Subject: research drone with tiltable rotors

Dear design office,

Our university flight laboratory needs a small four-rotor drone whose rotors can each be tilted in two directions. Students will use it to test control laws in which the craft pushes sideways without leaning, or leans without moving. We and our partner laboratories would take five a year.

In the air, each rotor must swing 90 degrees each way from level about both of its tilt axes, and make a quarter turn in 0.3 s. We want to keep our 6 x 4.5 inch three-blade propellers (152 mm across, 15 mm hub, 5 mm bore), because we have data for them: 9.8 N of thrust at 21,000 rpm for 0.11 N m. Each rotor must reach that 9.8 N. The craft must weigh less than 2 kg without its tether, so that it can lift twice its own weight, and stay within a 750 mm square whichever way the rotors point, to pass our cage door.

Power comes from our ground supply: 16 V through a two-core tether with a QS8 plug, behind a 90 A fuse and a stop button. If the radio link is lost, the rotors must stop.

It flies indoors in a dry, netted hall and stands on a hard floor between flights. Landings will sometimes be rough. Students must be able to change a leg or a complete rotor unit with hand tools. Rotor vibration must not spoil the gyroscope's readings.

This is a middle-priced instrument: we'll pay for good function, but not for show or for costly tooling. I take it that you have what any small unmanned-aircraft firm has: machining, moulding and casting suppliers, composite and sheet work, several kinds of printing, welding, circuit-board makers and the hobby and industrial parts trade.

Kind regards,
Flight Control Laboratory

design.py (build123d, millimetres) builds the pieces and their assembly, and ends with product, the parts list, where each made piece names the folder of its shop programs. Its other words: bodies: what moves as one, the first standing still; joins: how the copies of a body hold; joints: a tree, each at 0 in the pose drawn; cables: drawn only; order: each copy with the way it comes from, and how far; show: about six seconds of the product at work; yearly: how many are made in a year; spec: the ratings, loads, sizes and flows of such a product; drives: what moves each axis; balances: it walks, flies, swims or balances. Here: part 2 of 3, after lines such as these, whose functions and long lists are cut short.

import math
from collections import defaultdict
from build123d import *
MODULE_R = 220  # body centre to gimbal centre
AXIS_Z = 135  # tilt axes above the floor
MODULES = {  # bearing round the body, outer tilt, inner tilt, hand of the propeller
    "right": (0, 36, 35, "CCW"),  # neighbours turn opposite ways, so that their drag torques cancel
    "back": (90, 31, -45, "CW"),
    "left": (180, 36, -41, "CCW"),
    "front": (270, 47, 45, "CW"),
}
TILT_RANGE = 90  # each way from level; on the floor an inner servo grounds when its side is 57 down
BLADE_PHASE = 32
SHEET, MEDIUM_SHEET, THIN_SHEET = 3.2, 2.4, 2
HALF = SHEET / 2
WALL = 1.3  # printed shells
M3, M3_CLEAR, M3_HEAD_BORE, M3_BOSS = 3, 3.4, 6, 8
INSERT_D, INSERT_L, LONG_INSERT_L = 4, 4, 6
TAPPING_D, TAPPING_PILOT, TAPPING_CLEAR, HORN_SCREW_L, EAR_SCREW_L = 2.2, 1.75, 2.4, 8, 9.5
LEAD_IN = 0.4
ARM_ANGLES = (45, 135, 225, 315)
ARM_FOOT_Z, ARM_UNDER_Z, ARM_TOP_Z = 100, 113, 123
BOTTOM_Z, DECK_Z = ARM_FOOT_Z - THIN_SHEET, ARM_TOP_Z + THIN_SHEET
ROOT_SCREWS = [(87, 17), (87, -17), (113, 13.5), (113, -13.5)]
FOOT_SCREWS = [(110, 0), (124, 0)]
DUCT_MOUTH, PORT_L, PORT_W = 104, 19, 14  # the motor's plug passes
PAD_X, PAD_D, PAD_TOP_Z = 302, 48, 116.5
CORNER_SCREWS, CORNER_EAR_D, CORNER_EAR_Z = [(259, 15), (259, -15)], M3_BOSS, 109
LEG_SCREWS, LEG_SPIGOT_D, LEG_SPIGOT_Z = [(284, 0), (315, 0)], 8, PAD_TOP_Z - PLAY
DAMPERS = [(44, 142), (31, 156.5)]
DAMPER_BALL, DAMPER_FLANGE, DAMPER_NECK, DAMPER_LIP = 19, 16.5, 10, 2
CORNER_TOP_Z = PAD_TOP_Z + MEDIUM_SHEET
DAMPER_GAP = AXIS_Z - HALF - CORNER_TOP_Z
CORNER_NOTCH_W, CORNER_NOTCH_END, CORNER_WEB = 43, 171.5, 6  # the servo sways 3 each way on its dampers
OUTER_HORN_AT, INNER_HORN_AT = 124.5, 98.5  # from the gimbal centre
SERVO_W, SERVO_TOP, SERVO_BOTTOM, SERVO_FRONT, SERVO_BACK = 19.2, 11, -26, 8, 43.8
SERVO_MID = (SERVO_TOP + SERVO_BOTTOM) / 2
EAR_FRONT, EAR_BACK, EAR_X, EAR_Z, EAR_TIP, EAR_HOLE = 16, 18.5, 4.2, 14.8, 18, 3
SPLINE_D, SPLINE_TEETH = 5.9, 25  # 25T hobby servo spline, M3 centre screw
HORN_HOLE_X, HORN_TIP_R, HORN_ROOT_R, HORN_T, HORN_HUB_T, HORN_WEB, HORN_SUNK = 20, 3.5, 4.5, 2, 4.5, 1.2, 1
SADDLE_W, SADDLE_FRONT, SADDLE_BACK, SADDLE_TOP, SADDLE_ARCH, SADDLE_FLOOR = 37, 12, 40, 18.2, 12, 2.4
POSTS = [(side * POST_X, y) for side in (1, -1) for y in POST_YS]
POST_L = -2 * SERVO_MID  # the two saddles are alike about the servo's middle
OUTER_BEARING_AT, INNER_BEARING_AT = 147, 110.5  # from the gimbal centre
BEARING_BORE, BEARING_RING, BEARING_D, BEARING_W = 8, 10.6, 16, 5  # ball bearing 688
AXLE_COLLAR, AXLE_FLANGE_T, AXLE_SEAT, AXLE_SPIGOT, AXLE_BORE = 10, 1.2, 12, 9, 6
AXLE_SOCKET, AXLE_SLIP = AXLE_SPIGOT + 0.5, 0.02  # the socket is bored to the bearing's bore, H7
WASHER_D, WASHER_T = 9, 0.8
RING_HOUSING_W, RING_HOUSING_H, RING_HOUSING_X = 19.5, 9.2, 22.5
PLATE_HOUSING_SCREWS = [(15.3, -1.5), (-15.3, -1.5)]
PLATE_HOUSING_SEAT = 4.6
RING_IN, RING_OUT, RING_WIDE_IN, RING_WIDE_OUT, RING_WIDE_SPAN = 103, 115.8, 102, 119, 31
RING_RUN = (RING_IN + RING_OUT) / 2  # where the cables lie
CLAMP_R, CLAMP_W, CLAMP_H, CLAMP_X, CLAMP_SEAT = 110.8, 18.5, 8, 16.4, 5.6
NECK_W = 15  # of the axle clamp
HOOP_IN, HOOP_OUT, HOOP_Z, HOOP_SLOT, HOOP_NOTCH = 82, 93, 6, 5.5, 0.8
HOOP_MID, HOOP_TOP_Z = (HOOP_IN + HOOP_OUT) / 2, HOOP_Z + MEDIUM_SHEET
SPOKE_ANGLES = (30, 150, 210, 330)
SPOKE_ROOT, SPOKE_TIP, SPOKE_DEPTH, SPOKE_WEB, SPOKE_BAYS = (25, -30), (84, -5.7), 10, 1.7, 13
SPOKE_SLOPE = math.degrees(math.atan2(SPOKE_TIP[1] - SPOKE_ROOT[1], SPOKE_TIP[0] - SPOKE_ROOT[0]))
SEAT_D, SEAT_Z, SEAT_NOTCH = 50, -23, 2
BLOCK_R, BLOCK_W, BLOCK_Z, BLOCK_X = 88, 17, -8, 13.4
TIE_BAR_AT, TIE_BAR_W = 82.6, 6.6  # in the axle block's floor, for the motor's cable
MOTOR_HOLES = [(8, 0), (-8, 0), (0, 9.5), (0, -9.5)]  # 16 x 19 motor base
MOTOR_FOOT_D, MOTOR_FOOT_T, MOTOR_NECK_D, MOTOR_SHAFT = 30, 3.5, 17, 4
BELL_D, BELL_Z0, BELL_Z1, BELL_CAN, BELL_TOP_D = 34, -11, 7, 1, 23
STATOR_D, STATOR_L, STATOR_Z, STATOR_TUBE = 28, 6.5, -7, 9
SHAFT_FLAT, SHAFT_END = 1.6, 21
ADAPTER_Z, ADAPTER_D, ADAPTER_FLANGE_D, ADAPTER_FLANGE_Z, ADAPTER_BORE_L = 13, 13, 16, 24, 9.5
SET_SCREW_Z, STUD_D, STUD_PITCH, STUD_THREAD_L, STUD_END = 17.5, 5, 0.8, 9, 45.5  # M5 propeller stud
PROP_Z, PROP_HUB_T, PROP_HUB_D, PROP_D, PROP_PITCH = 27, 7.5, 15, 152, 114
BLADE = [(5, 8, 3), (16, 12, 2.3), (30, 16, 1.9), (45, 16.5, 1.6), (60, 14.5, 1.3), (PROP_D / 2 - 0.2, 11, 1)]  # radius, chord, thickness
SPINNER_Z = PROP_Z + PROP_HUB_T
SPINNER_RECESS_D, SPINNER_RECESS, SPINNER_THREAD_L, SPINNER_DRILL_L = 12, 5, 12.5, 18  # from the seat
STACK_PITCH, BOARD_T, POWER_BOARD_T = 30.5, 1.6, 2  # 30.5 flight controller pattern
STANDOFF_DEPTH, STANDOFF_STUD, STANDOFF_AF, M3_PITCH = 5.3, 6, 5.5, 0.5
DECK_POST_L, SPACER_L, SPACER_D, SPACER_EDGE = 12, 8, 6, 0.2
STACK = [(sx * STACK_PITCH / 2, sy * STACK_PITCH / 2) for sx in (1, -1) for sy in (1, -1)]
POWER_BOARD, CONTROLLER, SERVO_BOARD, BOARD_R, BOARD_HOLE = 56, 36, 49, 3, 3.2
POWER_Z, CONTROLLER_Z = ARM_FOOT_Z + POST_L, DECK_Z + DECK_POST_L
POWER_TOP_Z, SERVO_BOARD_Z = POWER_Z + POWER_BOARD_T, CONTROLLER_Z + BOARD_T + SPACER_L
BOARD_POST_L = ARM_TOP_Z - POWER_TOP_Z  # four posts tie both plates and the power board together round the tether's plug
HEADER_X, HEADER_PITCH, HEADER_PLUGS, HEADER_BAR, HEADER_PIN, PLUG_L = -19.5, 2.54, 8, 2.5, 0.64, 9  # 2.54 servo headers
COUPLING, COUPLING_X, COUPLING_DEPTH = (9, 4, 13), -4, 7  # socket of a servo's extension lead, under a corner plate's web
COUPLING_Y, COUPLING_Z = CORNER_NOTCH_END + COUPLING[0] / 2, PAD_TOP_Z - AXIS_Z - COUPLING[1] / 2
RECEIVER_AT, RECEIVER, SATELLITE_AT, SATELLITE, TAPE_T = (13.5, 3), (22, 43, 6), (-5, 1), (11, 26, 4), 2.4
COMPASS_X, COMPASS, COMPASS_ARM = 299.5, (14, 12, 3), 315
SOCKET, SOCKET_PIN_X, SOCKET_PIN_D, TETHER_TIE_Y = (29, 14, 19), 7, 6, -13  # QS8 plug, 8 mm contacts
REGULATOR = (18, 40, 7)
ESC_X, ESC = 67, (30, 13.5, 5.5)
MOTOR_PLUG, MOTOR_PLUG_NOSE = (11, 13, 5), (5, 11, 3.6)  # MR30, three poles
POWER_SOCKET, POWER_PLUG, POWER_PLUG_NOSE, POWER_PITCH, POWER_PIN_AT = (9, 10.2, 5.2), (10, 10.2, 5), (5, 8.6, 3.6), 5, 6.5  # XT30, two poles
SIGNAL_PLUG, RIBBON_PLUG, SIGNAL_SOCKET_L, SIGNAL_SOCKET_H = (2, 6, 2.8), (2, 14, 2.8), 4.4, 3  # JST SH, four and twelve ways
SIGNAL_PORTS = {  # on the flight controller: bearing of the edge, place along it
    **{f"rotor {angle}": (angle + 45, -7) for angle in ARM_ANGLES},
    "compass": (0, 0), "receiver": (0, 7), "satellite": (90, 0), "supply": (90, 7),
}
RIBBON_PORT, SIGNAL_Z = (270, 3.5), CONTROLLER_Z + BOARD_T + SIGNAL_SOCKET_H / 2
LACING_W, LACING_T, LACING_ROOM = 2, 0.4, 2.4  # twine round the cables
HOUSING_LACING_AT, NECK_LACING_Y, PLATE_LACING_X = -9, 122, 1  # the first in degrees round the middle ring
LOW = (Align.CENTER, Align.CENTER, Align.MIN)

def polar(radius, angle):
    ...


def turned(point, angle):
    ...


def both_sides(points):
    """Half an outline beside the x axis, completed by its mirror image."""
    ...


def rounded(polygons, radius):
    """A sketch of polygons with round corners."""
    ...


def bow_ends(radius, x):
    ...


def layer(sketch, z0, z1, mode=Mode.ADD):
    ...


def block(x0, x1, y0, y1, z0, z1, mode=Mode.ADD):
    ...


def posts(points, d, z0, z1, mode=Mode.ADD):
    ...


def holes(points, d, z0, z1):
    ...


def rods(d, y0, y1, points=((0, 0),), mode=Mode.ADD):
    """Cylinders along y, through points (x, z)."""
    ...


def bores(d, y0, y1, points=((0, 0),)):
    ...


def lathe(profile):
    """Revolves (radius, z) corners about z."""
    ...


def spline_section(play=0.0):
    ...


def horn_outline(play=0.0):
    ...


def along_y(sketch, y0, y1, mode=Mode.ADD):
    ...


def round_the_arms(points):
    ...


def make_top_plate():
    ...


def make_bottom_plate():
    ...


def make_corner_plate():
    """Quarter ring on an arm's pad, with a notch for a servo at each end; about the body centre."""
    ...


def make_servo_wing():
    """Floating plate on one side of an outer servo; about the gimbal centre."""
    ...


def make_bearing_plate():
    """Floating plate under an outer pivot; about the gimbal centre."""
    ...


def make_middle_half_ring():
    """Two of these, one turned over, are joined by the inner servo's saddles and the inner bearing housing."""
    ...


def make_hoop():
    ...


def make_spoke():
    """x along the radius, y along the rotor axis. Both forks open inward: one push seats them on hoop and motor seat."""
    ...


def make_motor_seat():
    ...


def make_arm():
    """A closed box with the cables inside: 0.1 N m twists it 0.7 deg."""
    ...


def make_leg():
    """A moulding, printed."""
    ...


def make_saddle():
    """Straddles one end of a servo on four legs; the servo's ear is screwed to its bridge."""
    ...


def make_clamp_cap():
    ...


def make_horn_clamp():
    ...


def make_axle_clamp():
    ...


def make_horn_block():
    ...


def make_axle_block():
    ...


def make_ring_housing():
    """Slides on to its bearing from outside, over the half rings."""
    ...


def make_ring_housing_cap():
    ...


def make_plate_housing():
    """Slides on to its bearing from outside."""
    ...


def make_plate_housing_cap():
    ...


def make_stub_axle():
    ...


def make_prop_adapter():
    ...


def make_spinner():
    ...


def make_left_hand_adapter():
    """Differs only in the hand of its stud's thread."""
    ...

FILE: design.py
def make_left_hand_spinner():
    return make_spinner()


# ======================================================================== circuit boards
SUPPLY_VOLTS, MOTOR_AMPS, REGULATOR_AMPS, CONTROLLER_AMPS, SERVO_VOLTS, SERVO_AMPS = 16, 20, 4, 0.2, 6, 1.2
TETHER_PADS, TETHER_HOLE = [(SOCKET_PIN_X, 0), (-SOCKET_PIN_X, 0)], 6.3  # plus, minus
ESC_PORTS = [(angle - 45, -5) for angle in ARM_ANGLES]  # on the power board: bearing of the edge, place along it
REGULATOR_PORT, CONTROLLER_PORT = (270, -17), (90, 17)
SERVO_FEED_PORT = (90, 5.5)  # on the servo board
POWER_PIN_D, POWER_HOLE, HEADER_HOLE = 1.6, 1.9, 1
HEADER_PINS = [(HEADER_X + HEADER_PITCH * row, HEADER_PITCH * (k - (HEADER_PLUGS - 1) / 2)) for k in range(HEADER_PLUGS) for row in (-1, 0, 1)]


def power_pads(size, port):
    """The two pins of a power socket at the edge of a board."""
    return [turned((size / 2 - POWER_PIN_AT, port[1] + side * POWER_PITCH / 2), port[0]) for side in (1, -1)]


def bare_board(size, thickness=BOARD_T):
    with BuildSketch() as outline:
        RectangleRounded(size, size, BOARD_R)
    layer(outline.sketch, 0, thickness)
    holes(STACK, BOARD_HOLE, 0, thickness)


def make_power_board():
    with BuildPart() as board:
        bare_board(POWER_BOARD, POWER_BOARD_T)
        holes(TETHER_PADS, TETHER_HOLE, 0, POWER_BOARD_T)
        holes([pad for port in (*ESC_PORTS, REGULATOR_PORT) for pad in power_pads(POWER_BOARD, port)], POWER_HOLE, 0, POWER_BOARD_T)
    return board.part


def make_servo_board():
    with BuildPart() as board:
        bare_board(SERVO_BOARD)
        holes(HEADER_PINS, HEADER_HOLE, 0, BOARD_T)
        holes(power_pads(SERVO_BOARD, SERVO_FEED_PORT), POWER_HOLE, 0, BOARD_T)
    return board.part


# ======================================================================== bought
def make_servo_case():
    side = SERVO_W / 2
    ear_holes = [(x, z) for x in (EAR_X, -EAR_X) for z in (EAR_Z, 2 * SERVO_MID - EAR_Z)]
    with BuildPart() as case:
        block(-side, side, SERVO_FRONT, SERVO_BACK, SERVO_BOTTOM, SERVO_TOP)
        fillet(case.edges().filter_by(Axis.Y), 1)
        block(-side + 1, side - 1, EAR_FRONT, EAR_BACK, 2 * SERVO_MID - EAR_TIP, EAR_TIP)
        with BuildSketch(Plane.YZ):  # a rib in front of each ear
            with Locations((0, SERVO_MID)):
                Polygon(*both_sides([(EAR_FRONT, EAR_TIP - SERVO_MID), (EAR_FRONT - 4, SERVO_TOP - SERVO_MID)]), align=None)
        extrude(amount=0.6, both=True)
        rods(15, SERVO_FRONT - 1.5, SERVO_FRONT)
        rods(11, HORN_HUB_T + 0.5, SERVO_FRONT)
        rods(9, SERVO_FRONT - 1.2, SERVO_FRONT, [(0, -11)])
        block(-3.5, 3.5, SERVO_BACK - 5, SERVO_BACK - 1, SERVO_TOP, SERVO_TOP + 6)  # lead's grommet
        block(-4.7, 4.7, SERVO_BACK - 5, SERVO_BACK - 1, SERVO_TOP + 2.5, SERVO_TOP + 3.8)
        for y in (SERVO_FRONT + 3, SERVO_BACK - 3):  # seams of the three-part case
            with BuildSketch() as seam:
                with Locations((0, SERVO_MID)):
                    Rectangle(SERVO_W + 1, SERVO_TOP - SERVO_BOTTOM - 3)
                    Rectangle(SERVO_W - 0.5, 50, mode=Mode.SUBTRACT)
            along_y(seam.sketch, y, y + 0.3, Mode.SUBTRACT)
        bores(EAR_HOLE, EAR_FRONT, EAR_BACK, ear_holes)
        bores(SPLINE_D + 0.1, 0, SERVO_FRONT + 4)
    return case.part


def make_servo_output():
    with BuildPart() as output:
        along_y(spline_section(), HORN_WEB, HORN_HUB_T + 0.3)
        rods(SPLINE_D, HORN_HUB_T + 0.3, SERVO_FRONT + 4)
        bores(M3, HORN_WEB, HORN_WEB + 6.5)
    return output.part


def make_horn():
    with BuildPart() as horn:
        along_y(horn_outline(), 0, HORN_T)
        with BuildSketch() as hub:
            RectangleRounded(23, 9, 2)
            Circle(HORN_ROOT_R + 1)
        along_y(hub.sketch, HORN_T, HORN_HUB_T)
        along_y(spline_section(0.02), HORN_WEB, HORN_HUB_T, Mode.SUBTRACT)
        bores(BOARD_HOLE, 0, HORN_WEB)
        bores(TAPPING_CLEAR, 0, HORN_T, [(x, 0) for x in (HORN_HOLE_X, 15, -15, -HORN_HOLE_X)])
    return horn.part


def make_motor_base():
    with BuildPart() as base:
        posts([(0, 0)], MOTOR_FOOT_D, SEAT_Z, SEAT_Z + MOTOR_FOOT_T)
        chamfer(base.edges().group_by(Axis.Z)[-1], 0.6)
        posts([(0, 0)], MOTOR_NECK_D, SEAT_Z, BELL_Z0 - 0.5)
        posts([(0, 0)], STATOR_TUBE, SEAT_Z, BELL_Z1 - 3)  # holds the two ball bearings
        holes(MOTOR_HOLES, M3, SEAT_Z, SEAT_Z + MOTOR_FOOT_T + 1)
        holes([polar(12, 45 + 90 * k) for k in range(4)], 2.6, SEAT_Z, SEAT_Z + MOTOR_FOOT_T)
        holes([(0, 0)], MOTOR_SHAFT + 0.1, SEAT_Z, BELL_Z1)
    return base.part


def make_motor_stator():
    """Twelve wound teeth."""
    with BuildPart() as stator:
        posts([(0, 0)], STATOR_D, STATOR_Z, STATOR_Z + STATOR_L)
        posts([(0, 0)], STATOR_D - 2.5, STATOR_Z - 2, STATOR_Z + STATOR_L + 2)
        with PolarLocations(STATOR_D / 2 - 2, 12):
            Box(5, 1, 30, mode=Mode.SUBTRACT)
        holes([(0, 0)], STATOR_TUBE, BELL_Z0, BELL_Z1)
    return stator.part


def make_motor_bell():
    """Can, fourteen magnets and shaft."""
    can, shaft = BELL_D / 2, MOTOR_SHAFT / 2
    with BuildPart() as bell:
        lathe([(0, SEAT_Z + 1), (shaft, SEAT_Z + 1), (shaft, BELL_Z1 - 2.9), (BELL_TOP_D / 2, BELL_Z1 - 2.9), (can - BELL_CAN, BELL_Z1 - 4.5), (can - BELL_CAN, BELL_Z0), (can, BELL_Z0),
               (can, BELL_Z1 - 3), (BELL_TOP_D / 2, BELL_Z1 - 0.6), (BELL_TOP_D / 2, BELL_Z1), (3.7, BELL_Z1), (3.7, ADAPTER_Z), (shaft, ADAPTER_Z), (shaft, SHAFT_END - LEAD_IN), (shaft - LEAD_IN, SHAFT_END), (0, SHAFT_END)])
        with Locations((0, 0, STATOR_Z + STATOR_L / 2)):
            with PolarLocations((can + STATOR_D / 2) / 2 - 0.1, 14):
                Box(can - STATOR_D / 2 - 0.8, 5, STATOR_L)
        block(-3, 3, SHAFT_FLAT, 3, SET_SCREW_Z - 2, SET_SCREW_Z + 2, Mode.SUBTRACT)
    return bell.part


def make_propeller_ccw():
    """6 x 4.5 inch, three blades."""
    sections = []
    for radius, chord, thickness in BLADE:
        angle = min(math.degrees(math.atan(PROP_PITCH / (2 * math.pi * radius))), 34)
        nose, tail = (chord / 2, 0), (-chord / 2, 0)
        foil = Wire([Edge.make_three_point_arc(nose, (0, 0.7 * thickness), tail), Edge.make_three_point_arc(tail, (0, -0.3 * thickness), nose)])
        sections.append(Pos(radius, 0, PROP_HUB_T / 2) * Rot(angle, 0, 0) * Plane.YZ.location * foil)
    with BuildPart() as prop:
        posts([(0, 0)], PROP_HUB_D, 0, PROP_HUB_T)
        with PolarLocations(0, 3):
            add(Solid.make_loft(sections))
        holes([(0, 0)], STUD_D + 0.05, 0, PROP_HUB_T)
    return prop.part


def make_propeller_cw():
    with BuildPart() as prop:
        add(make_propeller_ccw().mirror(Plane.XZ))
    return prop.part


def make_damper():
    """Hollow silicone ball with a neck and a lip at each end; z = 0 is the top of the lower plate."""
    ball, flange, neck = DAMPER_BALL / 2, DAMPER_FLANGE / 2, DAMPER_NECK / 2
    outside = lambda t: [(neck - 1, -t - DAMPER_LIP), (flange - 1.5, -t - DAMPER_LIP), (flange, -t - 0.8), (flange, -t), (neck, -t), (neck, 0), (flange, 0), (flange, 1.4), (flange - 1, 2), (ball - 0.7, 2.9), (ball, 4.5)]
    inside = [(ball - 1, 4.7), (flange - 1.8, 2.5), (neck - 1, 1)]
    flip = lambda points: [(r, DAMPER_GAP - z) for r, z in reversed(points)]
    with BuildPart() as damper:
        lathe(outside(MEDIUM_SHEET) + flip(outside(SHEET)) + flip(inside) + inside)
    return damper.part


def pan_screw(length, d=M3, head=5.6, height=2.4, point=0.36):
    with BuildPart() as screw:
        lathe([(0, -length), (max(d / 2 - point, 0.2), -length), (d / 2, point - length), (d / 2, 0), (head / 2, 0), (head / 2, 0.45 * height), (0.29 * head, height), (0, height)])
        with Locations(*[Location((0, 0, height), (0, 0, a)) for a in (0, 90)]):
            Box(0.5 * head, 0.12 * head, height, mode=Mode.SUBTRACT)
    return screw.part


def tapping_screw(length):
    return pan_screw(length, TAPPING_D, head=4.2, height=1.8, point=1.7)


def make_set_screw():
    with BuildPart() as screw:
        lathe([(0, -4), (1.15, -4), (M3 / 2, -3.64), (M3 / 2, 0), (0, 0)])
        with BuildSketch():
            RegularPolygon(0.75, 6, major_radius=False)
        extrude(amount=-1.5, mode=Mode.SUBTRACT)
    return screw.part


def sleeve(outside, bore, z0, z1):
    with BuildPart() as part:
        posts([(0, 0)], outside, z0, z1)
        holes([(0, 0)], bore, z0, z1)
    return part.part


def hexagon(length):
    """Standoff, tapped through, standing on z = 0."""
    with BuildPart() as part:
        with BuildSketch():
            RegularPolygon(STANDOFF_AF / 2, 6, major_radius=False)
        extrude(amount=length)
        holes([(0, 0)], M3, 0, length)
    return part.part


def stud_standoff(length):
    down, undercut = (Align.CENTER, Align.CENTER, Align.MAX), 1.5 * M3_PITCH
    with BuildPart() as standoff:
        Cylinder(0.59 * STANDOFF_AF, length, align=LOW)
        chamfer(standoff.edges().filter_by(GeomType.CIRCLE), 0.08 * STANDOFF_AF)  # turned ends, which cut the hexagon's corners
        with BuildSketch():
            RegularPolygon(STANDOFF_AF / 2, 6, major_radius=False, rotation=30)
        extrude(amount=length, mode=Mode.INTERSECT)
        with Locations((0, 0, length)):
            Cylinder(M3 / 2, STANDOFF_DEPTH, align=down, mode=Mode.SUBTRACT)
        Cylinder(M3 / 2 - 0.65 * M3_PITCH, undercut, align=down)
        with Locations((0, 0, -undercut)):
            Cylinder(M3 / 2, STANDOFF_STUD - undercut, align=down)
        chamfer(standoff.edges().group_by(Axis.Z)[0], 0.6 * M3_PITCH)
    return standoff.part


def make_spacer():
    with BuildPart() as spacer:
        Cylinder(SPACER_D / 2, SPACER_L, align=LOW)
        chamfer(spacer.edges().filter_by(GeomType.CIRCLE), SPACER_EDGE)
        Cylinder(BOARD_HOLE / 2, SPACER_L, align=LOW, mode=Mode.SUBTRACT)
    return spacer.part


def cased(size, edge=1.0):
    with BuildPart() as part:
        Box(*size, align=LOW)
        fillet(part.edges().filter_by(Axis.Z), edge)
    return part.part


def port_frame(size, port, z):
    """At the mouth of a socket in the edge of a square board; x points out of it."""
    return Rot(0, 0, port[0]) * Pos(size / 2, port[1], z)


def signal_nose(plug):
    return 3, plug[1] - 1.2, 1.8


def make_flight_controller():
    with BuildPart() as board:
        bare_board(CONTROLLER)
        for x, y, size, height in ((0, -2, 7, 1.4), (0, 8, 4, 1), (8, 0, 5, 2), (-8, 0, 4, 1.1)):  # processor, gyroscope, 5 V regulator, barometer
            block(x - size / 2, x + size / 2, y - size / 2, y + size / 2, BOARD_T, BOARD_T + height)
        for plug, ports in ((SIGNAL_PLUG, SIGNAL_PORTS.values()), (RIBBON_PLUG, [RIBBON_PORT])):
            with BuildPart(mode=Mode.PRIVATE) as socket:
                block(-SIGNAL_SOCKET_L, 0, -plug[1] / 2, plug[1] / 2, 0, SIGNAL_SOCKET_H)
                keyed(signal_nose(plug), 0, SIGNAL_SOCKET_H / 2, Mode.SUBTRACT)
            with Locations(*[port_frame(CONTROLLER, port, BOARD_T) for port in ports]):
                add(socket.part)
    return board.part


def make_tether_plug():
    """z = 0 lies against the power board; the mouth looks down, and two bevelled edges key it."""
    length, width, height = SOCKET
    with BuildPart() as plug:
        layer(rounded([both_sides([(length / 2, width / 2), (3 - length / 2, width / 2), (-length / 2, width / 2 - 3)])], 1.5), -height, 0)
        layer(rounded([both_sides([(length / 2 - 1, width / 2 - 1), (3.5 - length / 2, width / 2 - 1), (1 - length / 2, width / 2 - 3.5)])], 0.5), -height, -5, Mode.SUBTRACT)
        posts(TETHER_PADS, 8, 1 - height, -5)
        posts(TETHER_PADS, SOCKET_PIN_D, 0, POWER_BOARD_T + 1)
    return plug.part


def keyed(size, x, z, mode=Mode.ADD):
    """A plug's nose or its socket, from x toward -x, with one edge bevelled."""
    length, side, half = size[0], size[1] / 2, size[2] / 2
    with BuildSketch(Plane.YZ.offset(x)) as section:
        with Locations((0, z)):
            Polygon((-side, -half), (side, -half), (side, half - 1), (side - 1, half), (-side, half), align=None)
    extrude(section.sketch, amount=-length, mode=mode)


def make_speed_controller():
    with BuildPart() as controller:
        add(cased(ESC))
        keyed(MOTOR_PLUG_NOSE, ESC[0] / 2, ESC[2] / 2, Mode.SUBTRACT)
    return controller.part


def lead_plug(body, nose):
    """x = 0 is the mouth of its socket."""
    length, width, height = nose
    with BuildPart() as plug:
        with Locations((body[0] / 2, 0)):
            Box(*body)
        keyed((length - 0.5, width + 0.04, height), 0, 0)
    return plug.part


def make_power_socket():
    """Lies on a board, with its mouth at x = 0."""
    length, width, height = POWER_SOCKET
    with BuildPart() as socket:
        block(-length, 0, -width / 2, width / 2, 0, height)
        keyed(POWER_PLUG_NOSE, 0, height / 2, Mode.SUBTRACT)
        posts([(-POWER_PIN_AT, side * POWER_PITCH / 2) for side in (1, -1)], POWER_PIN_D, -3, 0)
    return socket.part


def make_extension_socket():
    """Shroud and three pins, with the mouth upward; its latch is left out."""
    with BuildPart() as socket:
        Box(*COUPLING, align=LOW)
        with Locations((0, 0, COUPLING[2] - COUPLING_DEPTH)):
            Box(3 * HEADER_PITCH + 0.1, HEADER_PITCH, COUPLING_DEPTH, align=LOW, mode=Mode.SUBTRACT)
            with GridLocations(HEADER_PITCH, 0, 3, 1):
                Box(HEADER_PIN, HEADER_PIN, 6, align=LOW)
    return socket.part


def twine_loop(corners):
    """A turn of twine round these (x, z) corners; the knot is left out."""
    with BuildPart() as twine:
        with BuildSketch(Plane.XZ):
            inside = Polygon(*corners, align=None)
            offset(amount=LACING_T)
            add(inside, mode=Mode.SUBTRACT)
        extrude(amount=LACING_W / 2, both=True)
    return twine.part


def lacing(width, height):
    """Round a bar, whose far face is z = 0, and the cable under it."""
    side, apex = width / 2, min(width / 2 - 0.2, 5)
    return twine_loop([(side, 0), (-side, 0), (-side, -height), (-apex, -height - LACING_ROOM), (apex, -height - LACING_ROOM), (side, -height)])


def make_plate_lacing():
    """Round a corner plate's web, the extension's socket under it and the cable under that; x = 0 is the web's inner edge."""
    width, low = COUPLING[0], -MEDIUM_SHEET - COUPLING[1]
    return twine_loop([(CORNER_WEB, 0), (0, 0), (0, low), (1.5, low - LACING_ROOM), (width - 1.5, low - LACING_ROOM), (width, low), (width, -MEDIUM_SHEET)])


def make_safety_tie():
    """Through the bores of two dampers, with slack: it holds the floating plate if they unbutton."""
    return lacing(math.dist(*DAMPERS) - DAMPER_NECK + 2.4, MEDIUM_SHEET + DAMPER_GAP + SHEET + 2 * DAMPER_LIP)


def make_second_receiver():
    """With a three-pin header bent over one end."""
    end, top = SATELLITE[1] / 2, SATELLITE[2]
    with BuildPart() as receiver:
        add(cased(SATELLITE))
        block(-4, 4, end - HEADER_BAR, end, top, top + 3 * HEADER_PITCH)
        for x in (-HEADER_PITCH, 0, HEADER_PITCH):
            block(x - HEADER_PIN / 2, x + HEADER_PIN / 2, end - 12, end - HEADER_BAR, top + 6, top + 6 + HEADER_PIN)
            block(x - HEADER_PIN / 2, x + HEADER_PIN / 2, end - 12, end - 12 + HEADER_PIN, top, top + 6)
    return receiver.part


def make_receiver_pins():
    """Wraps round the receiver's top edge, with a row of three pins for each channel on its end."""
    side, end = 8, 3
    with BuildPart() as pins:
        block(-side, side, -end, end + 0.8, 0, 2)
        block(-side, side, end, end + 0.8, -RECEIVER[2], 0)
        with Locations((0, 0, 2)):
            with GridLocations(HEADER_PITCH, HEADER_PITCH, 6, 2):
                Box(1.2, 1.2, 1, align=LOW)
        with Locations(Location((0, end + 0.8, -2), (-90, 0, 0))):
            with GridLocations(HEADER_PITCH, HEADER_PITCH, 6, 3):
                Box(HEADER_PIN, HEADER_PIN, 1.5, align=LOW)
    return pins.part


def make_servo_header():
    """z = 0 is the top of the board."""
    with BuildPart() as header:
        with Locations((HEADER_X, 0, 0)):
            Box(3 * HEADER_PITCH, HEADER_PLUGS * HEADER_PITCH, HEADER_BAR, align=LOW)
        with Locations(*[(x, y, -3) for x, y in HEADER_PINS]):
            Box(HEADER_PIN, HEADER_PIN, 11.5, align=LOW)
    return header.part


def make_servo_plug():
    with BuildPart() as plug:
        Box(3 * HEADER_PITCH, HEADER_PITCH - 0.1, PLUG_L, align=LOW)
        chamfer(plug.edges().filter_by(Axis.Z).group_by(Axis.Y)[0], 0.5)  # key
        with GridLocations(HEADER_PITCH, 0, 3, 1):  # the sprung sockets close on the pins
            Box(HEADER_PIN - 0.04, HEADER_PIN, 6.5, align=LOW, mode=Mode.SUBTRACT)
    return plug.part


# ======================================================================== where each copy stands, and the order of assembly
PLACES, BODIES, JOINS = defaultdict(list), defaultdict(list), []
UP, DOWN, AHEAD, BEHIND = (0, 0, 1), (0, 0, -1), (0, 1, 0), (0, -1, 0)
OVER = Rot(0, 180, 0)  # turned over about y
FACING_AHEAD, FACING_BEHIND = Rot(-90, 0, 0), Rot(90, 0, 0)  # z toward +y, toward -y
HERE = [Location()]


def point(frame, *xyz):
    return [round(v, 4) for v in (frame * Pos(*xyz)).position]


def direction(frame, way):
    return [round(v, 6) for v in (frame * Pos(*way)).position - frame.position]


def spots(points, z, turn=Location()):
    return [Pos(x, y, z) * turn for x, y in points]


def fit(piece, body, frame, where=HERE, way=UP, travel=20):
    """Places copies of a piece in a frame; returns their step, in which they come from way, seen from the piece."""
    names = []
    for spot in where:
        PLACES[piece].append(frame * spot)
        names.append(f"{piece}-{len(PLACES[piece])}")
    BODIES[body] += names
    return {"put": names, "from": direction(frame * where[0], way), "travel": travel}


def name(step):
    return step["put"][0]


def joined(step, other, how):
    JOINS.extend([copy, name(other), how] for copy in step["put"])
    return step


def together(first, *rest):
    """The parts of one bought unit go in as one."""
    return {**first, "put": [copy for step in (first, *rest) for copy in step["put"]]}


def group(steps, frame, way, travel, label=None):
    """Built aside, then put in as one."""
    label = label or name(steps[0]).lower()
    return [{"group": label, "steps": steps}, {"put": ["@" + label], "from": direction(frame, way), "travel": travel}]


def inserts(host, body, frame, points, z, turn=Location(), piece="Insert"):
    return joined(fit(piece, body, frame, spots(points, z, turn), travel=8), host, "press")


def plugged(piece, socket, mouth):
    """A plug, pushed into its socket along the mouth's x."""
    return joined(fit(piece, "frame", mouth, way=(1, 0, 0), travel=8), socket, "press")


def servo_unit(frame, fixed, moving, turn, plates):
    """A servo between its two saddles. plates: the steps of the sheets that the saddles clamp."""
    case = fit("Servo case", fixed, frame)
    output = fit("Servo output", moving, frame * Rot(0, turn, 0))
    under = frame * Pos(0, 0, 2 * SERVO_MID) * OVER
    steps = [together(case, output)]
    ear_screws = [Pos(x, EAR_FRONT, EAR_Z) * FACING_BEHIND for x in (EAR_X, -EAR_X)]
    for side in (frame, under):
        steps += [fit("Saddle", fixed, side, travel=25), fit("Ear screw", fixed, side, ear_screws, travel=11)]
        if side is frame:
            steps += plates + [fit("Standoff", fixed, frame, spots(POSTS, -HALF - POST_L), way=DOWN, travel=25)]
        steps.append(fit("Screw M3x12" if side is frame else "Screw M3x10", fixed, side, spots(POSTS, HALF + SADDLE_FLOOR), travel=28))
    return steps, [name(case), name(output)]


def horn_holder(piece, body, frame, face, seats, z, turn):
    """A clamp or block with its inserts and its horn, slid on to the spline and screwed there."""
    holder = fit(piece, body, frame)
    at = frame * Pos(0, face, 0)
    steps = [holder, inserts(holder, body, frame, seats, z, turn), fit("Horn", body, at, way=AHEAD)]
    steps.append(fit("Horn screw", body, at, [Pos(x, HORN_T, 0) * FACING_AHEAD for x in (HORN_HOLE_X, -HORN_HOLE_X)], travel=10))
    return group(steps, frame, BEHIND, 12) + [fit("Alloy screw M3x6", body, at, [FACING_BEHIND], travel=35)]


def pivot(frame, fixed, moving):
    """Stub axle, bearing, washer and screw, all from the outside; frame is at the middle of the bearing."""
    axis, face = frame * FACING_AHEAD, BEARING_W / 2
    axle = fit("Stub axle", moving, axis)
    inner, outer = (fit(piece, body, axis, [Pos(0, 0, -face)], travel=10) for piece, body in (("Bearing inner ring", moving), ("Bearing outer ring", fixed)))
    return [axle, together(inner, outer), fit("Washer", moving, axis, [Pos(0, 0, face)], travel=5), fit("Alloy screw M3x30", moving, axis, [Pos(0, 0, face + WASHER_T)], travel=33)]


def axle_holder(piece, body, frame, bearing_at, seats, z, turn):
    holder = fit(piece, body, frame)
    socket = frame * Pos(0, bearing_at - AXLE_SEAT - AXLE_SOCKET, 0) * FACING_AHEAD
    return [holder, inserts(holder, body, frame, seats, z, turn), inserts(holder, body, socket, [(0, 0)], 0)]


def inner_ring(frame, body, rotor):
    """Seat, spokes and hoop, bonded, with the motor and the axle block."""
    seat = fit("Motor seat", body, frame, [Pos(0, 0, SEAT_Z - THIN_SHEET)])
    hoop = fit("Hoop", body, frame, [Pos(0, 0, HOOP_Z)], way=(*polar(-1, SPOKE_ANGLES[0]), 0), travel=18)
    spokes = [fit("Spoke", body, frame, [Rot(0, 0, a) * FACING_BEHIND * Pos(0, 0, -THIN_SHEET / 2)], way=(1, 0, 0), travel=18) for a in SPOKE_ANGLES]
    for spoke in spokes:
        joined(joined(spoke, seat, "glue"), hoop, "glue")
    base, stator = fit("Motor base", body, frame, travel=40), fit("Motor stator", body, frame)
    bell = fit("Motor bell", rotor, frame)
    outboard = frame * Rot(0, 0, -90)
    steps = [seat, spokes[0], hoop, *spokes[1:], together(base, stator, bell), fit("Alloy screw M3x6", body, frame, spots(MOTOR_HOLES, SEAT_Z - THIN_SHEET, OVER), travel=10)]
    holder = axle_holder("Axle block", body, outboard, INNER_BEARING_AT, bow_ends(BLOCK_R, BLOCK_X), HOOP_Z, Location())
    steps += group(holder, frame, DOWN, 20)
    steps.append(fit("Screw M3x8", body, outboard, spots(bow_ends(BLOCK_R, BLOCK_X), HOOP_TOP_Z)))
    return steps, [name(base), name(bell)], (spokes[-1], holder[0])


def frames(module):
    """Fixed, middle and inner frame of a module, all at its gimbal centre, with x outboard and the outer servo at +y."""
    bearing, outer_tilt, inner_tilt, _ = MODULES[module]
    fixed = Rot(0, 0, bearing) * Pos(MODULE_R, 0, AXIS_Z)
    middle = fixed * Rot(0, outer_tilt, 0)
    return fixed, middle, middle * Rot(inner_tilt, 0, 0)


def gimbal(module):
    """One module with its floating plates: its dampers, its steps, the fixed and moving copy of each drive, and what its cables are laced to."""
    fixed, middle, inner = frames(module)
    _, outer_tilt, inner_tilt, _ = MODULES[module]
    ring, hoop, rotor = (f"{module} {link}" for link in ("middle ring", "inner ring", "rotor"))
    inboard, outboard, opposite = Rot(0, 0, 90), Rot(0, 0, -90), Rot(0, 0, 180)
    clamp_screws, block_screws = bow_ends(CLAMP_R, CLAMP_X), bow_ends(BLOCK_R, BLOCK_X)

    halves = [fit("Middle half ring", ring, middle, [turn * Pos(0, 0, -HALF)], way=AHEAD, travel=15) for turn in (Location(), Rot(180, 0, 0))]
    steps, inner_drive = servo_unit(middle * inboard * Pos(0, INNER_HORN_AT, 0), ring, hoop, -inner_tilt, halves)
    steps += horn_holder("Horn block", hoop, inner * inboard, INNER_HORN_AT, block_screws, HOOP_Z, Location())
    ring_steps, rotor_drive, inner_bars = inner_ring(inner, hoop, rotor)
    built, put = group(ring_steps, middle, UP, 90)
    lift = [3 * v for v in direction(inner, UP)]
    steps += [built, {"put": put["put"], "path": [lift, [90 * v for v in put["from"]]]}]
    steps.append(fit("Screw M3x8", hoop, inner * inboard, spots(block_screws, HOOP_TOP_Z), travel=10))

    steps += pivot(inner * outboard * Pos(0, INNER_BEARING_AT, 0), ring, hoop)
    housing_screws = bow_ends(INNER_BEARING_AT, RING_HOUSING_X)
    housing = fit("Ring housing", ring, middle * outboard)
    steps += group([housing, inserts(housing, ring, middle * outboard, housing_screws, HALF, OVER)], middle * outboard, AHEAD, 25)
    steps += [fit("Ring housing cap", ring, middle * outboard * OVER), fit("Screw M3x12", ring, middle * outboard * OVER, spots(housing_screws, CLAMP_SEAT))]

    wings = [fit("Servo wing", "frame", fixed, [turn * Pos(0, 0, -HALF)], way=(1, 0, 0), travel=15) for turn in (Location(), OVER)]
    drive_steps, outer_drive = servo_unit(fixed * Pos(0, OUTER_HORN_AT, 0), "frame", ring, outer_tilt, wings)
    drive_steps += horn_holder("Horn clamp", ring, middle, OUTER_HORN_AT, clamp_screws, HALF, OVER)
    steps += group(drive_steps, middle, AHEAD, 30)
    clamp = axle_holder("Axle clamp", ring, middle * opposite, OUTER_BEARING_AT, clamp_screws, HALF, OVER)
    steps += group(clamp, middle, UP, 20)
    for side in (middle * OVER, middle * opposite * OVER):
        steps += [fit("Clamp cap", ring, side, travel=10), fit("Screw M3x12", ring, side, spots(clamp_screws, CLAMP_SEAT), travel=16)]

    steps += pivot(middle * opposite * Pos(0, OUTER_BEARING_AT, 0), "frame", ring)
    bearing = fixed * opposite * Pos(0, OUTER_BEARING_AT, 0)
    pedestal = fit("Plate housing", "frame", bearing)
    steps += group([pedestal, inserts(pedestal, "frame", bearing, PLATE_HOUSING_SCREWS, HALF, OVER)], bearing, AHEAD, 20)
    plate = fit("Bearing plate", "frame", fixed * opposite, [Pos(0, 0, -HALF)], way=AHEAD, travel=25)
    steps += [plate, fit("Plate housing cap", "frame", bearing * OVER), fit("Screw M3x10", "frame", bearing * OVER, spots(PLATE_HOUSING_SCREWS, PLATE_HOUSING_SEAT))]

    seats = [(side * x, y) for side in (1, -1) for x, y in DAMPERS]
    dampers = [fit("Damper", "frame", fixed * turn, spots(points, CORNER_TOP_Z - AXIS_Z), travel=12) for turn, points in ((Location(), seats[:2]), (Location(), seats[2:]), (opposite, seats))]
    for four, sheet in zip(dampers, [*wings, plate]):
        joined(four, sheet, "snap")
    return dampers, group(steps, fixed, UP, 260, module + " module"), (outer_drive, inner_drive, rotor_drive), (*inner_bars, housing, halves[1], clamp[0])


def tied(turns):
    return [{"put": joined(step, bar, "tie")["put"], "in_place": "tied"} for step, bar in turns]


def secured(module, dampers):
    """A safety tie through each pair of a module's dampers."""
    fixed, ((x0, y0), (x1, y1)) = frames(module)[0], DAMPERS
    between = lambda side: Pos(side * (x0 + x1) / 2, (y0 + y1) / 2, HALF + DAMPER_LIP) * Rot(0, 0, math.degrees(math.atan2(y1 - y0, side * (x1 - x0))))
    balls = [copy for step in dampers for copy in step["put"]]
    pairs = [Rot(0, 0, turn) * between(side) for turn in (0, 180) for side in (1, -1)]
    return tied((fit("Safety tie", "frame", fixed, [spot]), {"put": [ball]}) for spot, ball in zip(pairs, balls[::2]))

def laced(module, spoke, axle_block, housing, half_ring, clamp):
    """Plugs the servos into their extensions under the corner plates, and ties the cables down at both ends of each loop."""
    fixed, middle, inner = frames(module)
    bearing, ring, hoop = MODULES[module][0], module + " middle ring", module + " inner ring"
    along_spoke = inner * Rot(0, 0, SPOKE_ANGLES[-1]) * Pos(SPOKE_ROOT[0], 0, SPOKE_ROOT[1]) * Rot(0, -SPOKE_SLOPE, 0)
    round_ring = lambda radius, angles, z=HALF: [Rot(0, 0, a) * Pos(radius, 0, z) for a in angles]
    steps, turns = [], [
        (fit("Spoke lacing", hoop, along_spoke, [Pos(38, 0, -SPOKE_DEPTH / 2) * Rot(0, 0, 90) * OVER]), spoke),
        (fit("Block lacing", hoop, inner, [Pos(TIE_BAR_AT, 0, BLOCK_Z + WALL) * Rot(0, 0, 90)]), axle_block),
        (fit("Housing lacing", ring, middle, round_ring(INNER_BEARING_AT, [HOUSING_LACING_AT], RING_HOUSING_H)), housing),
        (fit("Ring lacing", ring, middle, round_ring(RING_RUN, [-32])), half_ring),
        (fit("Wide ring lacing", ring, middle, round_ring((RING_WIDE_IN + RING_WIDE_OUT) / 2, [-64, -116])), half_ring),
        (fit("Neck lacing", ring, middle, [Pos(0, -NECK_LACING_Y, CLAMP_H)]), clamp),
    ]
    for side in (1, -1):
        plate, along = CORNERS[(bearing + 45 * side) % 360], fixed * Pos(COUPLING_X, side * COUPLING_Y, COUPLING_Z) * Rot(0, 90, 0) * Rot(0, 0, 90)
        socket = fit("Extension socket", "frame", along, way=(0, -1, 0))
        steps += [joined(socket, plate, "glue"), joined(fit("Servo plug", "frame", along, [Pos(0, 0, COUPLING[2] - COUPLING_DEPTH)], travel=8), socket, "press")]
        turns.append((fit("Plate lacing", "frame", fixed, [Pos(PLATE_LACING_X, side * CORNER_NOTCH_END, CORNER_TOP_Z - AXIS_Z) * Rot(0, 0, 90 * side)]), plate))
    return steps + tied(turns)


def airscrew(module):
    """The propeller's drag tightens its spinner, so clockwise rotors have left-hand threads."""
    inner, body, hand = frames(module)[2], module + " rotor", MODULES[module][3]
    adapter, spinner = ("Prop adapter", "Spinner") if hand == "CCW" else ("Left-hand adapter", "Left-hand spinner")
    return [
        fit(adapter, body, inner, travel=12),
        fit("Set screw", body, inner, [Pos(0, SHAFT_FLAT + 4, SET_SCREW_Z) * FACING_AHEAD], travel=8),
        fit("Propeller " + hand, body, inner, [Pos(0, 0, PROP_Z) * Rot(0, 0, BLADE_PHASE)], travel=18),
        fit(spinner, body, inner, [Pos(0, 0, SPINNER_Z)], travel=10),
    ]


def power_socket(board, size, port, z):
    """The step of an XT30 socket on the edge of a board, and its mouth."""
    frame = port_frame(size, port, z)
    return joined(fit("Power socket", "frame", frame), board, "solder"), frame * Pos(0, 0, POWER_SOCKET[2] / 2)


def airframe():
    """Plates, power board, arms, legs and corner plates; returns the steps, the corner plates by their bearing, and the steps of the plugs."""
    world, arms = Location(), [Rot(0, 0, angle) for angle in ARM_ANGLES]
    steps = [fit("Bottom plate", "frame", world, [Pos(0, 0, BOTTOM_Z)]), fit("Standoff", "frame", world, spots(STACK, ARM_FOOT_Z))]
    for frame in arms:
        arm = fit("Arm", "frame", frame)
        seats = [inserts(arm, "frame", frame, ROOT_SCREWS, ARM_TOP_Z), inserts(arm, "frame", frame, FOOT_SCREWS, ARM_FOOT_Z, OVER)]
        steps += group([arm, *seats, inserts(arm, "frame", frame, CORNER_SCREWS, PAD_TOP_Z, piece="Long insert")], frame, UP, 30)
    steps.append(fit("Screw M3x6", "frame", world, spots(STACK + round_the_arms(FOOT_SCREWS), BOTTOM_Z, OVER)))

    board = fit("Power board", "frame", world, [Pos(0, 0, POWER_Z)])
    inlet = joined(fit("Tether plug", "frame", world, [Pos(0, 0, POWER_Z)], way=DOWN), board, "solder")
    sockets = [power_socket(board, POWER_BOARD, port, POWER_TOP_Z) for port in (*ESC_PORTS, REGULATOR_PORT)]
    steps += group([board, inlet, *(socket for socket, _ in sockets)], world, UP, 30)
    steps.append(fit("Board standoff", "frame", world, spots(STACK, POWER_TOP_Z)))
    plugs = [plugged("Power plug", *socket) for socket in sockets]

    top = fit("Top plate", "frame", world, [Pos(0, 0, ARM_TOP_Z)])
    deck = [top, joined(fit("Servo regulator", "frame", world, [Pos(0, 0, DECK_Z)]), top, "glue")]
    for frame in arms:
        bay = frame * Pos(ESC_X, 0, ARM_TOP_Z) * Rot(180, 0, 0)
        deck.append(joined(fit("Speed controller", "frame", bay), top, "glue"))
        plugs.append(plugged("Motor plug", deck[-1], bay * Pos(ESC[0] / 2, 0, ESC[2] / 2)))
    steps += group(deck, world, UP, 30)
    steps += [fit("Screw M3x6", "frame", world, spots(round_the_arms(ROOT_SCREWS), DECK_Z)), fit("Deck standoff", "frame", world, spots(STACK, DECK_Z))]

    corners = {}
    for angle, frame in zip(ARM_ANGLES, arms):
        corners[angle] = fit("Corner plate", "frame", Rot(0, 0, angle - 45), [Pos(0, 0, PAD_TOP_Z)])
        steps += [corners[angle], fit("Alloy screw M3x8", "frame", frame, spots(CORNER_SCREWS, CORNER_TOP_Z))]
        leg = fit("Leg", "frame", frame)
        steps += group([leg, inserts(leg, "frame", frame, LEG_SCREWS, LEG_SPIGOT_Z, piece="Long insert")], frame, DOWN, 20)
        steps.append(fit("Alloy screw M3x8", "frame", frame, spots(LEG_SCREWS, CORNER_TOP_Z)))
    steps.append(joined(fit("Compass", "frame", Rot(0, 0, COMPASS_ARM), [Pos(COMPASS_X, 0, CORNER_TOP_Z)]), corners[COMPASS_ARM], "glue"))
    return steps, corners, plugs


def electronics():
    world, top = Location(), SERVO_BOARD_Z + BOARD_T
    controller = fit("Flight controller", "frame", world, [Pos(0, 0, CONTROLLER_Z)])
    steps = [controller, fit("Spacer", "frame", world, spots(STACK, CONTROLLER_Z + BOARD_T))]
    for piece, ports in (("Signal plug", SIGNAL_PORTS.values()), ("Ribbon plug", [RIBBON_PORT])):
        steps += [plugged(piece, controller, port_frame(CONTROLLER, port, SIGNAL_Z)) for port in ports]
    board = fit("Servo board", "frame", world, [Pos(0, 0, SERVO_BOARD_Z)])
    header = joined(fit("Servo header", "frame", world, [Pos(0, 0, top)]), board, "solder")
    feed, mouth = power_socket(board, SERVO_BOARD, SERVO_FEED_PORT, top)
    steps += group([board, header, feed], world, UP, 20) + [fit("Button screw", "frame", world, spots(STACK, top), travel=24), plugged("Power plug", feed, mouth)]
    pads = [joined(fit("Tape pad", "frame", world, [Pos(*at, top)]), board, "glue") for at in (RECEIVER_AT[:1] + (0,), SATELLITE_AT[:1] + (0,))]
    receiver = joined(fit("Receiver", "frame", world, [Pos(*RECEIVER_AT, top + TAPE_T)]), pads[0], "glue")
    pins = fit("Receiver pins", "frame", world, [Pos(RECEIVER_AT[0], RECEIVER_AT[1] + RECEIVER[1] / 2 - 3, top + TAPE_T + RECEIVER[2])])
    satellite = joined(fit("Second receiver", "frame", world, [Pos(*SATELLITE_AT, top + TAPE_T)]), pads[1], "glue")
    steps += [*pads, together(receiver, pins), satellite]
    return steps + [joined(fit("Servo plug", "frame", world, [spot]), header, "press") for spot in spots(HEADER_PINS[1::3], top + HEADER_BAR)]


ORDER, CORNERS, POWER_PLUGS = airframe()
ORDER += electronics()
DRIVES = {}
for module, (bearing, *_) in MODULES.items():
    dampers, steps, DRIVES[module], bars = gimbal(module)
    for four, corner in zip(dampers, (bearing + 45, bearing + 45, bearing - 45)):
        ORDER.append(joined(four, CORNERS[corner % 360], "snap"))
    ORDER += steps + secured(module, dampers) + laced(module, *bars)
ORDER += POWER_PLUGS
for module in MODULES:
    ORDER += airscrew(module)


def copies(piece, shape):
    return [place * shape for place in PLACES[piece]]


if __name__ == "__main__":
    assembly = Compound(children=[
        *copies("Top plate", make_top_plate()),  # Top plate
        *copies("Bottom plate", make_bottom_plate()),  # Bottom plate
        *copies("Corner plate", make_corner_plate()),  # Corner plate
        *copies("Servo wing", make_servo_wing()),  # Servo wing
        *copies("Bearing plate", make_bearing_plate()),  # Bearing plate
        *copies("Middle half ring", make_middle_half_ring()),  # Middle half ring
        *copies("Hoop", make_hoop()),  # Hoop
        *copies("Spoke", make_spoke()),  # Spoke
        *copies("Motor seat", make_motor_seat()),  # Motor seat
        *copies("Arm", make_arm()),  # Arm
        *copies("Leg", make_leg()),  # Leg
        *copies("Saddle", make_saddle()),  # Saddle
        *copies("Horn clamp", make_horn_clamp()),  # Horn clamp
        *copies("Axle clamp", make_axle_clamp()),  # Axle clamp
        *copies("Clamp cap", make_clamp_cap()),  # Clamp cap
        *copies("Horn block", make_horn_block()),  # Horn block
        *copies("Axle block", make_axle_block()),  # Axle block
        *copies("Ring housing", make_ring_housing()),  # Ring housing
        *copies("Ring housing cap", make_ring_housing_cap()),  # Ring housing cap
        *copies("Plate housing", make_plate_housing()),  # Plate housing
        *copies("Plate housing cap", make_plate_housing_cap()),  # Plate housing cap
        *copies("Stub axle", make_stub_axle()),  # Stub axle
        *copies("Prop adapter", make_prop_adapter()),  # Prop adapter
        *copies("Spinner", make_spinner()),  # Spinner
        *copies("Left-hand adapter", make_left_hand_adapter()),  # Left-hand adapter
        *copies("Left-hand spinner", make_left_hand_spinner()),  # Left-hand spinner
        *copies("Power board", make_power_board()),  # Power board
        *copies("Servo board", make_servo_board()),  # Servo board
        *copies("Servo case", make_servo_case()),  # Servo case
        *copies("Servo output", make_servo_output()),  # Servo output
        *copies("Horn", make_horn()),  # Horn
        *copies("Motor base", make_motor_base()),  # Motor base
        *copies("Motor stator", make_motor_stator()),  # Motor stator
        *copies("Motor bell", make_motor_bell()),  # Motor bell
        *copies("Propeller CCW", make_propeller_ccw()),  # Propeller CCW
        *copies("Propeller CW", make_propeller_cw()),  # Propeller CW
        *copies("Damper", make_damper()),  # Damper
        *copies("Set screw", make_set_screw()),  # Set screw
        *copies("Flight controller", make_flight_controller()),  # Flight controller
        *copies("Receiver pins", make_receiver_pins()),  # Receiver pins
        *copies("Tether plug", make_tether_plug()),  # Tether plug
        *copies("Servo header", make_servo_header()),  # Servo header
        *copies("Servo plug", make_servo_plug()),  # Servo plug
        *copies("Bearing inner ring", sleeve(BEARING_RING, BEARING_BORE, 0, BEARING_W)),  # Bearing inner ring
        *copies("Bearing outer ring", sleeve(BEARING_D, BEARING_RING + 0.1, 0, BEARING_W)),  # Bearing outer ring
        *copies("Washer", sleeve(WASHER_D, BOARD_HOLE, 0, WASHER_T)),  # Washer
        *copies("Insert", sleeve(INSERT_D, M3, -INSERT_L, 0)),  # Insert
        *copies("Long insert", sleeve(INSERT_D, M3, -LONG_INSERT_L, 0)),  # Long insert
        *copies("Standoff", hexagon(POST_L)),  # Standoff
        *copies("Board standoff", stud_standoff(BOARD_POST_L)),  # Board standoff
        *copies("Deck standoff", stud_standoff(DECK_POST_L)),  # Deck standoff
        *copies("Spacer", make_spacer()),  # Spacer
        *copies("Screw M3x6", pan_screw(6)),  # Screw M3x6
        *copies("Screw M3x8", pan_screw(8)),  # Screw M3x8
        *copies("Screw M3x10", pan_screw(10)),  # Screw M3x10
        *copies("Screw M3x12", pan_screw(12)),  # Screw M3x12
        *copies("Button screw", pan_screw(16, head=5.7, height=1.65)),  # Button screw
        *copies("Alloy screw M3x6", pan_screw(6)),  # Alloy screw M3x6
        *copies("Alloy screw M3x8", pan_screw(8)),  # Alloy screw M3x8
        *copies("Alloy screw M3x30", pan_screw(30)),  # Alloy screw M3x30
        *copies("Horn screw", tapping_screw(HORN_SCREW_L)),  # Horn screw
        *copies("Ear screw", tapping_screw(EAR_SCREW_L)),  # Ear screw
        *copies("Spoke lacing", lacing(THIN_SHEET, SPOKE_DEPTH)),  # Spoke lacing
        *copies("Block lacing", lacing(TIE_BAR_W, WALL)),  # Block lacing
        *copies("Housing lacing", lacing(RING_HOUSING_W, 2 * RING_HOUSING_H)),  # Housing lacing
        *copies("Ring lacing", lacing(RING_OUT - RING_IN, SHEET)),  # Ring lacing
        *copies("Wide ring lacing", lacing(RING_WIDE_OUT - RING_WIDE_IN, SHEET)),  # Wide ring lacing
        *copies("Neck lacing", lacing(NECK_W, 2 * CLAMP_H)),  # Neck lacing
        *copies("Plate lacing", make_plate_lacing()),  # Plate lacing
        *copies("Safety tie", make_safety_tie()),  # Safety tie
        *copies("Receiver", cased(RECEIVER)),  # Receiver
        *copies("Second receiver", make_second_receiver()),  # Second receiver
        *copies("Compass", cased(COMPASS)),  # Compass
        *copies("Tape pad", cased((10, 20, TAPE_T))),  # Tape pad
        *copies("Speed controller", make_speed_controller()),  # Speed controller
        *copies("Motor plug", lead_plug(MOTOR_PLUG, MOTOR_PLUG_NOSE)),  # Motor plug
        *copies("Power socket", make_power_socket()),  # Power socket
        *copies("Power plug", lead_plug(POWER_PLUG, POWER_PLUG_NOSE)),  # Power plug
        *copies("Signal plug", lead_plug(SIGNAL_PLUG, signal_nose(SIGNAL_PLUG))),  # Signal plug
        *copies("Ribbon plug", lead_plug(RIBBON_PLUG, signal_nose(RIBBON_PLUG))),  # Ribbon plug
        *copies("Extension socket", make_extension_socket()),  # Extension socket
        *copies("Servo regulator", cased(REGULATOR)),  # Servo regulator
    ])


# ======================================================================== product
def thread(start, end, d=M3, male=False, pitch=M3_PITCH):
    return {"male": male, "d": d, "pitch": pitch, "from": list(start), "to": list(end)}


def made(folder, material, finish, **more):
    return {"folder": folder, "material": material, "finish": finish, **more}


def bought(what, material, finish, grams, **more):
    return {"bought": what, "material": material, "finish": finish, "grams": grams, **more}


# Lattices and plates are routed from bare glass-epoxy. A middle ring bends about 1 mm in hover and 3 mm tied down at full thrust
LAMINATE = "FR4"
CREAM, WHITE, DARK, BLACK = "#f6efb9 plastic", "#fbfbfb plastic", "#55554f plastic", "#171717 plastic"
SERVO = "hobby servo 32 g, digital, metal gears, 180 deg, 6 V 1.2 A, 0.5 N m, 0.14 s for 60 deg, 400 mm lead"
MOTOR = "brushless outrunner motor 2806.5, 2000 KV, 12 slots 14 poles, can 34, base 16 x 19, shaft 4 mm with a flat, 17 V 35 A"
STUD_THREAD = thread((0, 0, STUD_END), (0, 0, STUD_END - STUD_THREAD_L), STUD_D, True, STUD_PITCH)
SPINNER_THREAD = thread((0, 0, SPINNER_RECESS), (0, 0, SPINNER_THREAD_L), STUD_D, pitch=STUD_PITCH)
TWINE = "flat lacing twine 2 x 0.4, braided polyester, waxed, 100 N"
RADIO = "radio receiver 2.4 GHz, 6 channels, 5 V"


def nylon(what, grams, **more):
    return bought(what, "PA6", "#e9e6dc plastic", grams, **more)


def alloy(what, grams):
    return bought(what, "aluminium 7075-T6", "aluminium", grams)


def stud_post(length, grams):
    threads = [thread((0, 0, -1.5 * M3_PITCH), (0, 0, -STANDOFF_STUD), male=True), thread((0, 0, length), (0, 0, length - STANDOFF_DEPTH))]
    return nylon(f"male-female hexagon standoff M3 x {length} + {STANDOFF_STUD}, 5.5 across flats, nylon", grams, threads=threads)


def joints_and_drives():
    joints, drives = [], []
    for module, (_, outer_tilt, inner_tilt, _) in MODULES.items():
        fixed, middle, inner = frames(module)
        links = ["frame", *(f"{module} {link}" for link in ("middle ring", "inner ring", "rotor"))]
        axes = [("outer tilt", direction(fixed, AHEAD), outer_tilt), ("inner tilt", direction(middle, (1, 0, 0)), inner_tilt), ("spin", direction(inner, UP), None)]
        for k, (label, axis, posed) in enumerate(axes):
            joint = {"name": f"{module} {label}", "type": "hinge", "on": links[k], "moves": links[k + 1], "at": point(fixed, 0, 0, 0), "axis": axis}
            if posed is None:  # 4.8 mN m an ampere. 9.8 N of thrust take 0.11 N m at 21,000 rpm: 25 A in the windings, 20 A from the supply, which is the limit set
                rating = {"rated": 0.095, "peak": 0.12, "speed": 126000}
            else:  # direct drive, a third of the stall torque in steady use
                joint["range"] = [-TILT_RANGE - posed, TILT_RANGE - posed]
                rating = {"rated": 0.17, "peak": 0.5, "speed": 430}
            joints.append(joint)
            drives.append({"joint": joint["name"], "by": DRIVES[module][k], "brake": False, **rating})
    return joints, drives


def thrust_toward(lean, heading, turns):
    """Joint values that aim all four rotors one way, leaning from upright toward a heading."""
    move = {}
    for module, (bearing, outer_tilt, inner_tilt, hand) in MODULES.items():
        out, across = polar(math.sin(math.radians(lean)), heading - bearing)
        move[module + " outer tilt"] = round(math.degrees(math.atan2(out, math.cos(math.radians(lean)))) - outer_tilt, 1)
        move[module + " inner tilt"] = round(-math.degrees(math.asin(across)) - inner_tilt, 1)
        move[module + " spin"] = 360 * turns * (1 if hand == "CCW" else -1)
    return move


# ---- cables
POWER_LEAD, FEED_LEAD, MOTOR_LEAD = (2.2, 2), (1.6, 2), (2, 3)  # flat silicone cables: thickness, cores
SIGNAL_LEAD, SUPPLY_LEAD, COMPASS_LEAD, RIBBON = (1.2, 3), (1.2, 2), (1, 4), (1, 12)
BEND = 3.4  # radius of a bend, in thicknesses
UNDER_BLOCK, UNDER_HOUSING, UNDER_CLAMP = BLOCK_Z - 1.1, -RING_HOUSING_H - 1.1, -CLAMP_H - 1.1  # about the gimbal centre
UNDER_COUPLING, UNDER_EAR = COUPLING_Z - COUPLING[1] / 2 - 1.1, CORNER_EAR_Z - AXIS_Z - 1.5
DUCT_LANE, DUCT_LOW, DUCT_HIGH, ON_DECK = 5.2, 116.6, 119.8, DECK_Z + 0.8
ESC_Z, POWER_PLUG_Z = ARM_TOP_Z - ESC[2] / 2, POWER_TOP_Z + POWER_SOCKET[2] / 2
SERVO_PLUG_X = COUPLING_X + COUPLING[2] - COUPLING_DEPTH + PLUG_L


def cable(lead, *runs):
    """Each run is (body, frame, corners); between two runs the cable hangs in a free loop."""
    (d, cores), through = lead, []
    for body, frame, corners in runs:
        corners = [Vector(*c) for c in corners]
        marks = [(corners[0], corners[1] - corners[0])]
        for a, b, c in zip(corners, corners[1:], corners[2:]):
            into, out = (b - a).normalized(), (c - b).normalized()
            tangent = BEND * d * math.tan(math.radians(into.get_angle(out)) / 2)
            marks += [(b - into * tangent, into), (b + out * tangent, out)]
        marks.append((corners[-1], corners[-1] - corners[-2]))
        through += [[body, point(frame, *at), direction(frame, tuple(way.normalized()))] for at, way in marks]
    return {"d": d, "cores": cores, "finish": "black rubber", "through": through}


def body_cable(lead, *corners):
    return cable(lead, ("frame", Location(), corners))


def in_world(frame, corners):
    return [point(frame, *c) for c in corners]


def into_port(size, port, z, plug_l, reach):
    """The last corner and the end of a lead whose plug sits in the edge of a board."""
    return in_world(port_frame(size, port, z), [(plug_l + reach, 0, 0), (plug_l, 0, 0)])


def into_controller(port, reach=10):
    return into_port(CONTROLLER, port, SIGNAL_Z, SIGNAL_PLUG[0], reach)


def extension(fixed, arm, side, plug):
    """From a servo's coupling into the arm, out of its mouth, over the deck and up the side of the stack into the header."""
    (x, y), top = HEADER_PINS[1::3][plug], SERVO_BOARD_Z + BOARD_T + HEADER_BAR + PLUG_L
    lane, riser = -side * DUCT_LANE, -SERVO_BOARD / 2 - 5
    start = [(COUPLING_X, side * COUPLING_Y, COUPLING_Z), (-9, side * COUPLING_Y, COUPLING_Z), (-15, side * (COUPLING_Y - 4), UNDER_EAR + 3), (-24, side * (COUPLING_Y - 10), UNDER_EAR + 2)]
    duct = [(243, lane, AXIS_Z + UNDER_EAR + 2), (230, lane, DUCT_LOW + 1), (DUCT_MOUTH - 1, lane, DUCT_LOW + 1), (93, lane, ON_DECK), (60, lane, ON_DECK)]
    row = math.copysign(13 + 1.6 * abs(y), y)
    past_stack = [(20, row, ON_DECK)] if point(arm, 1, 0, 0)[0] > 0 else []
    up = [(riser, row, ON_DECK), (riser, y, ON_DECK + 14), (riser, y, top + 5), (x, y, top + 5), (x, y, top)]
    return body_cable(SIGNAL_LEAD, *in_world(fixed, start), *in_world(arm, duct), *past_stack, *up)
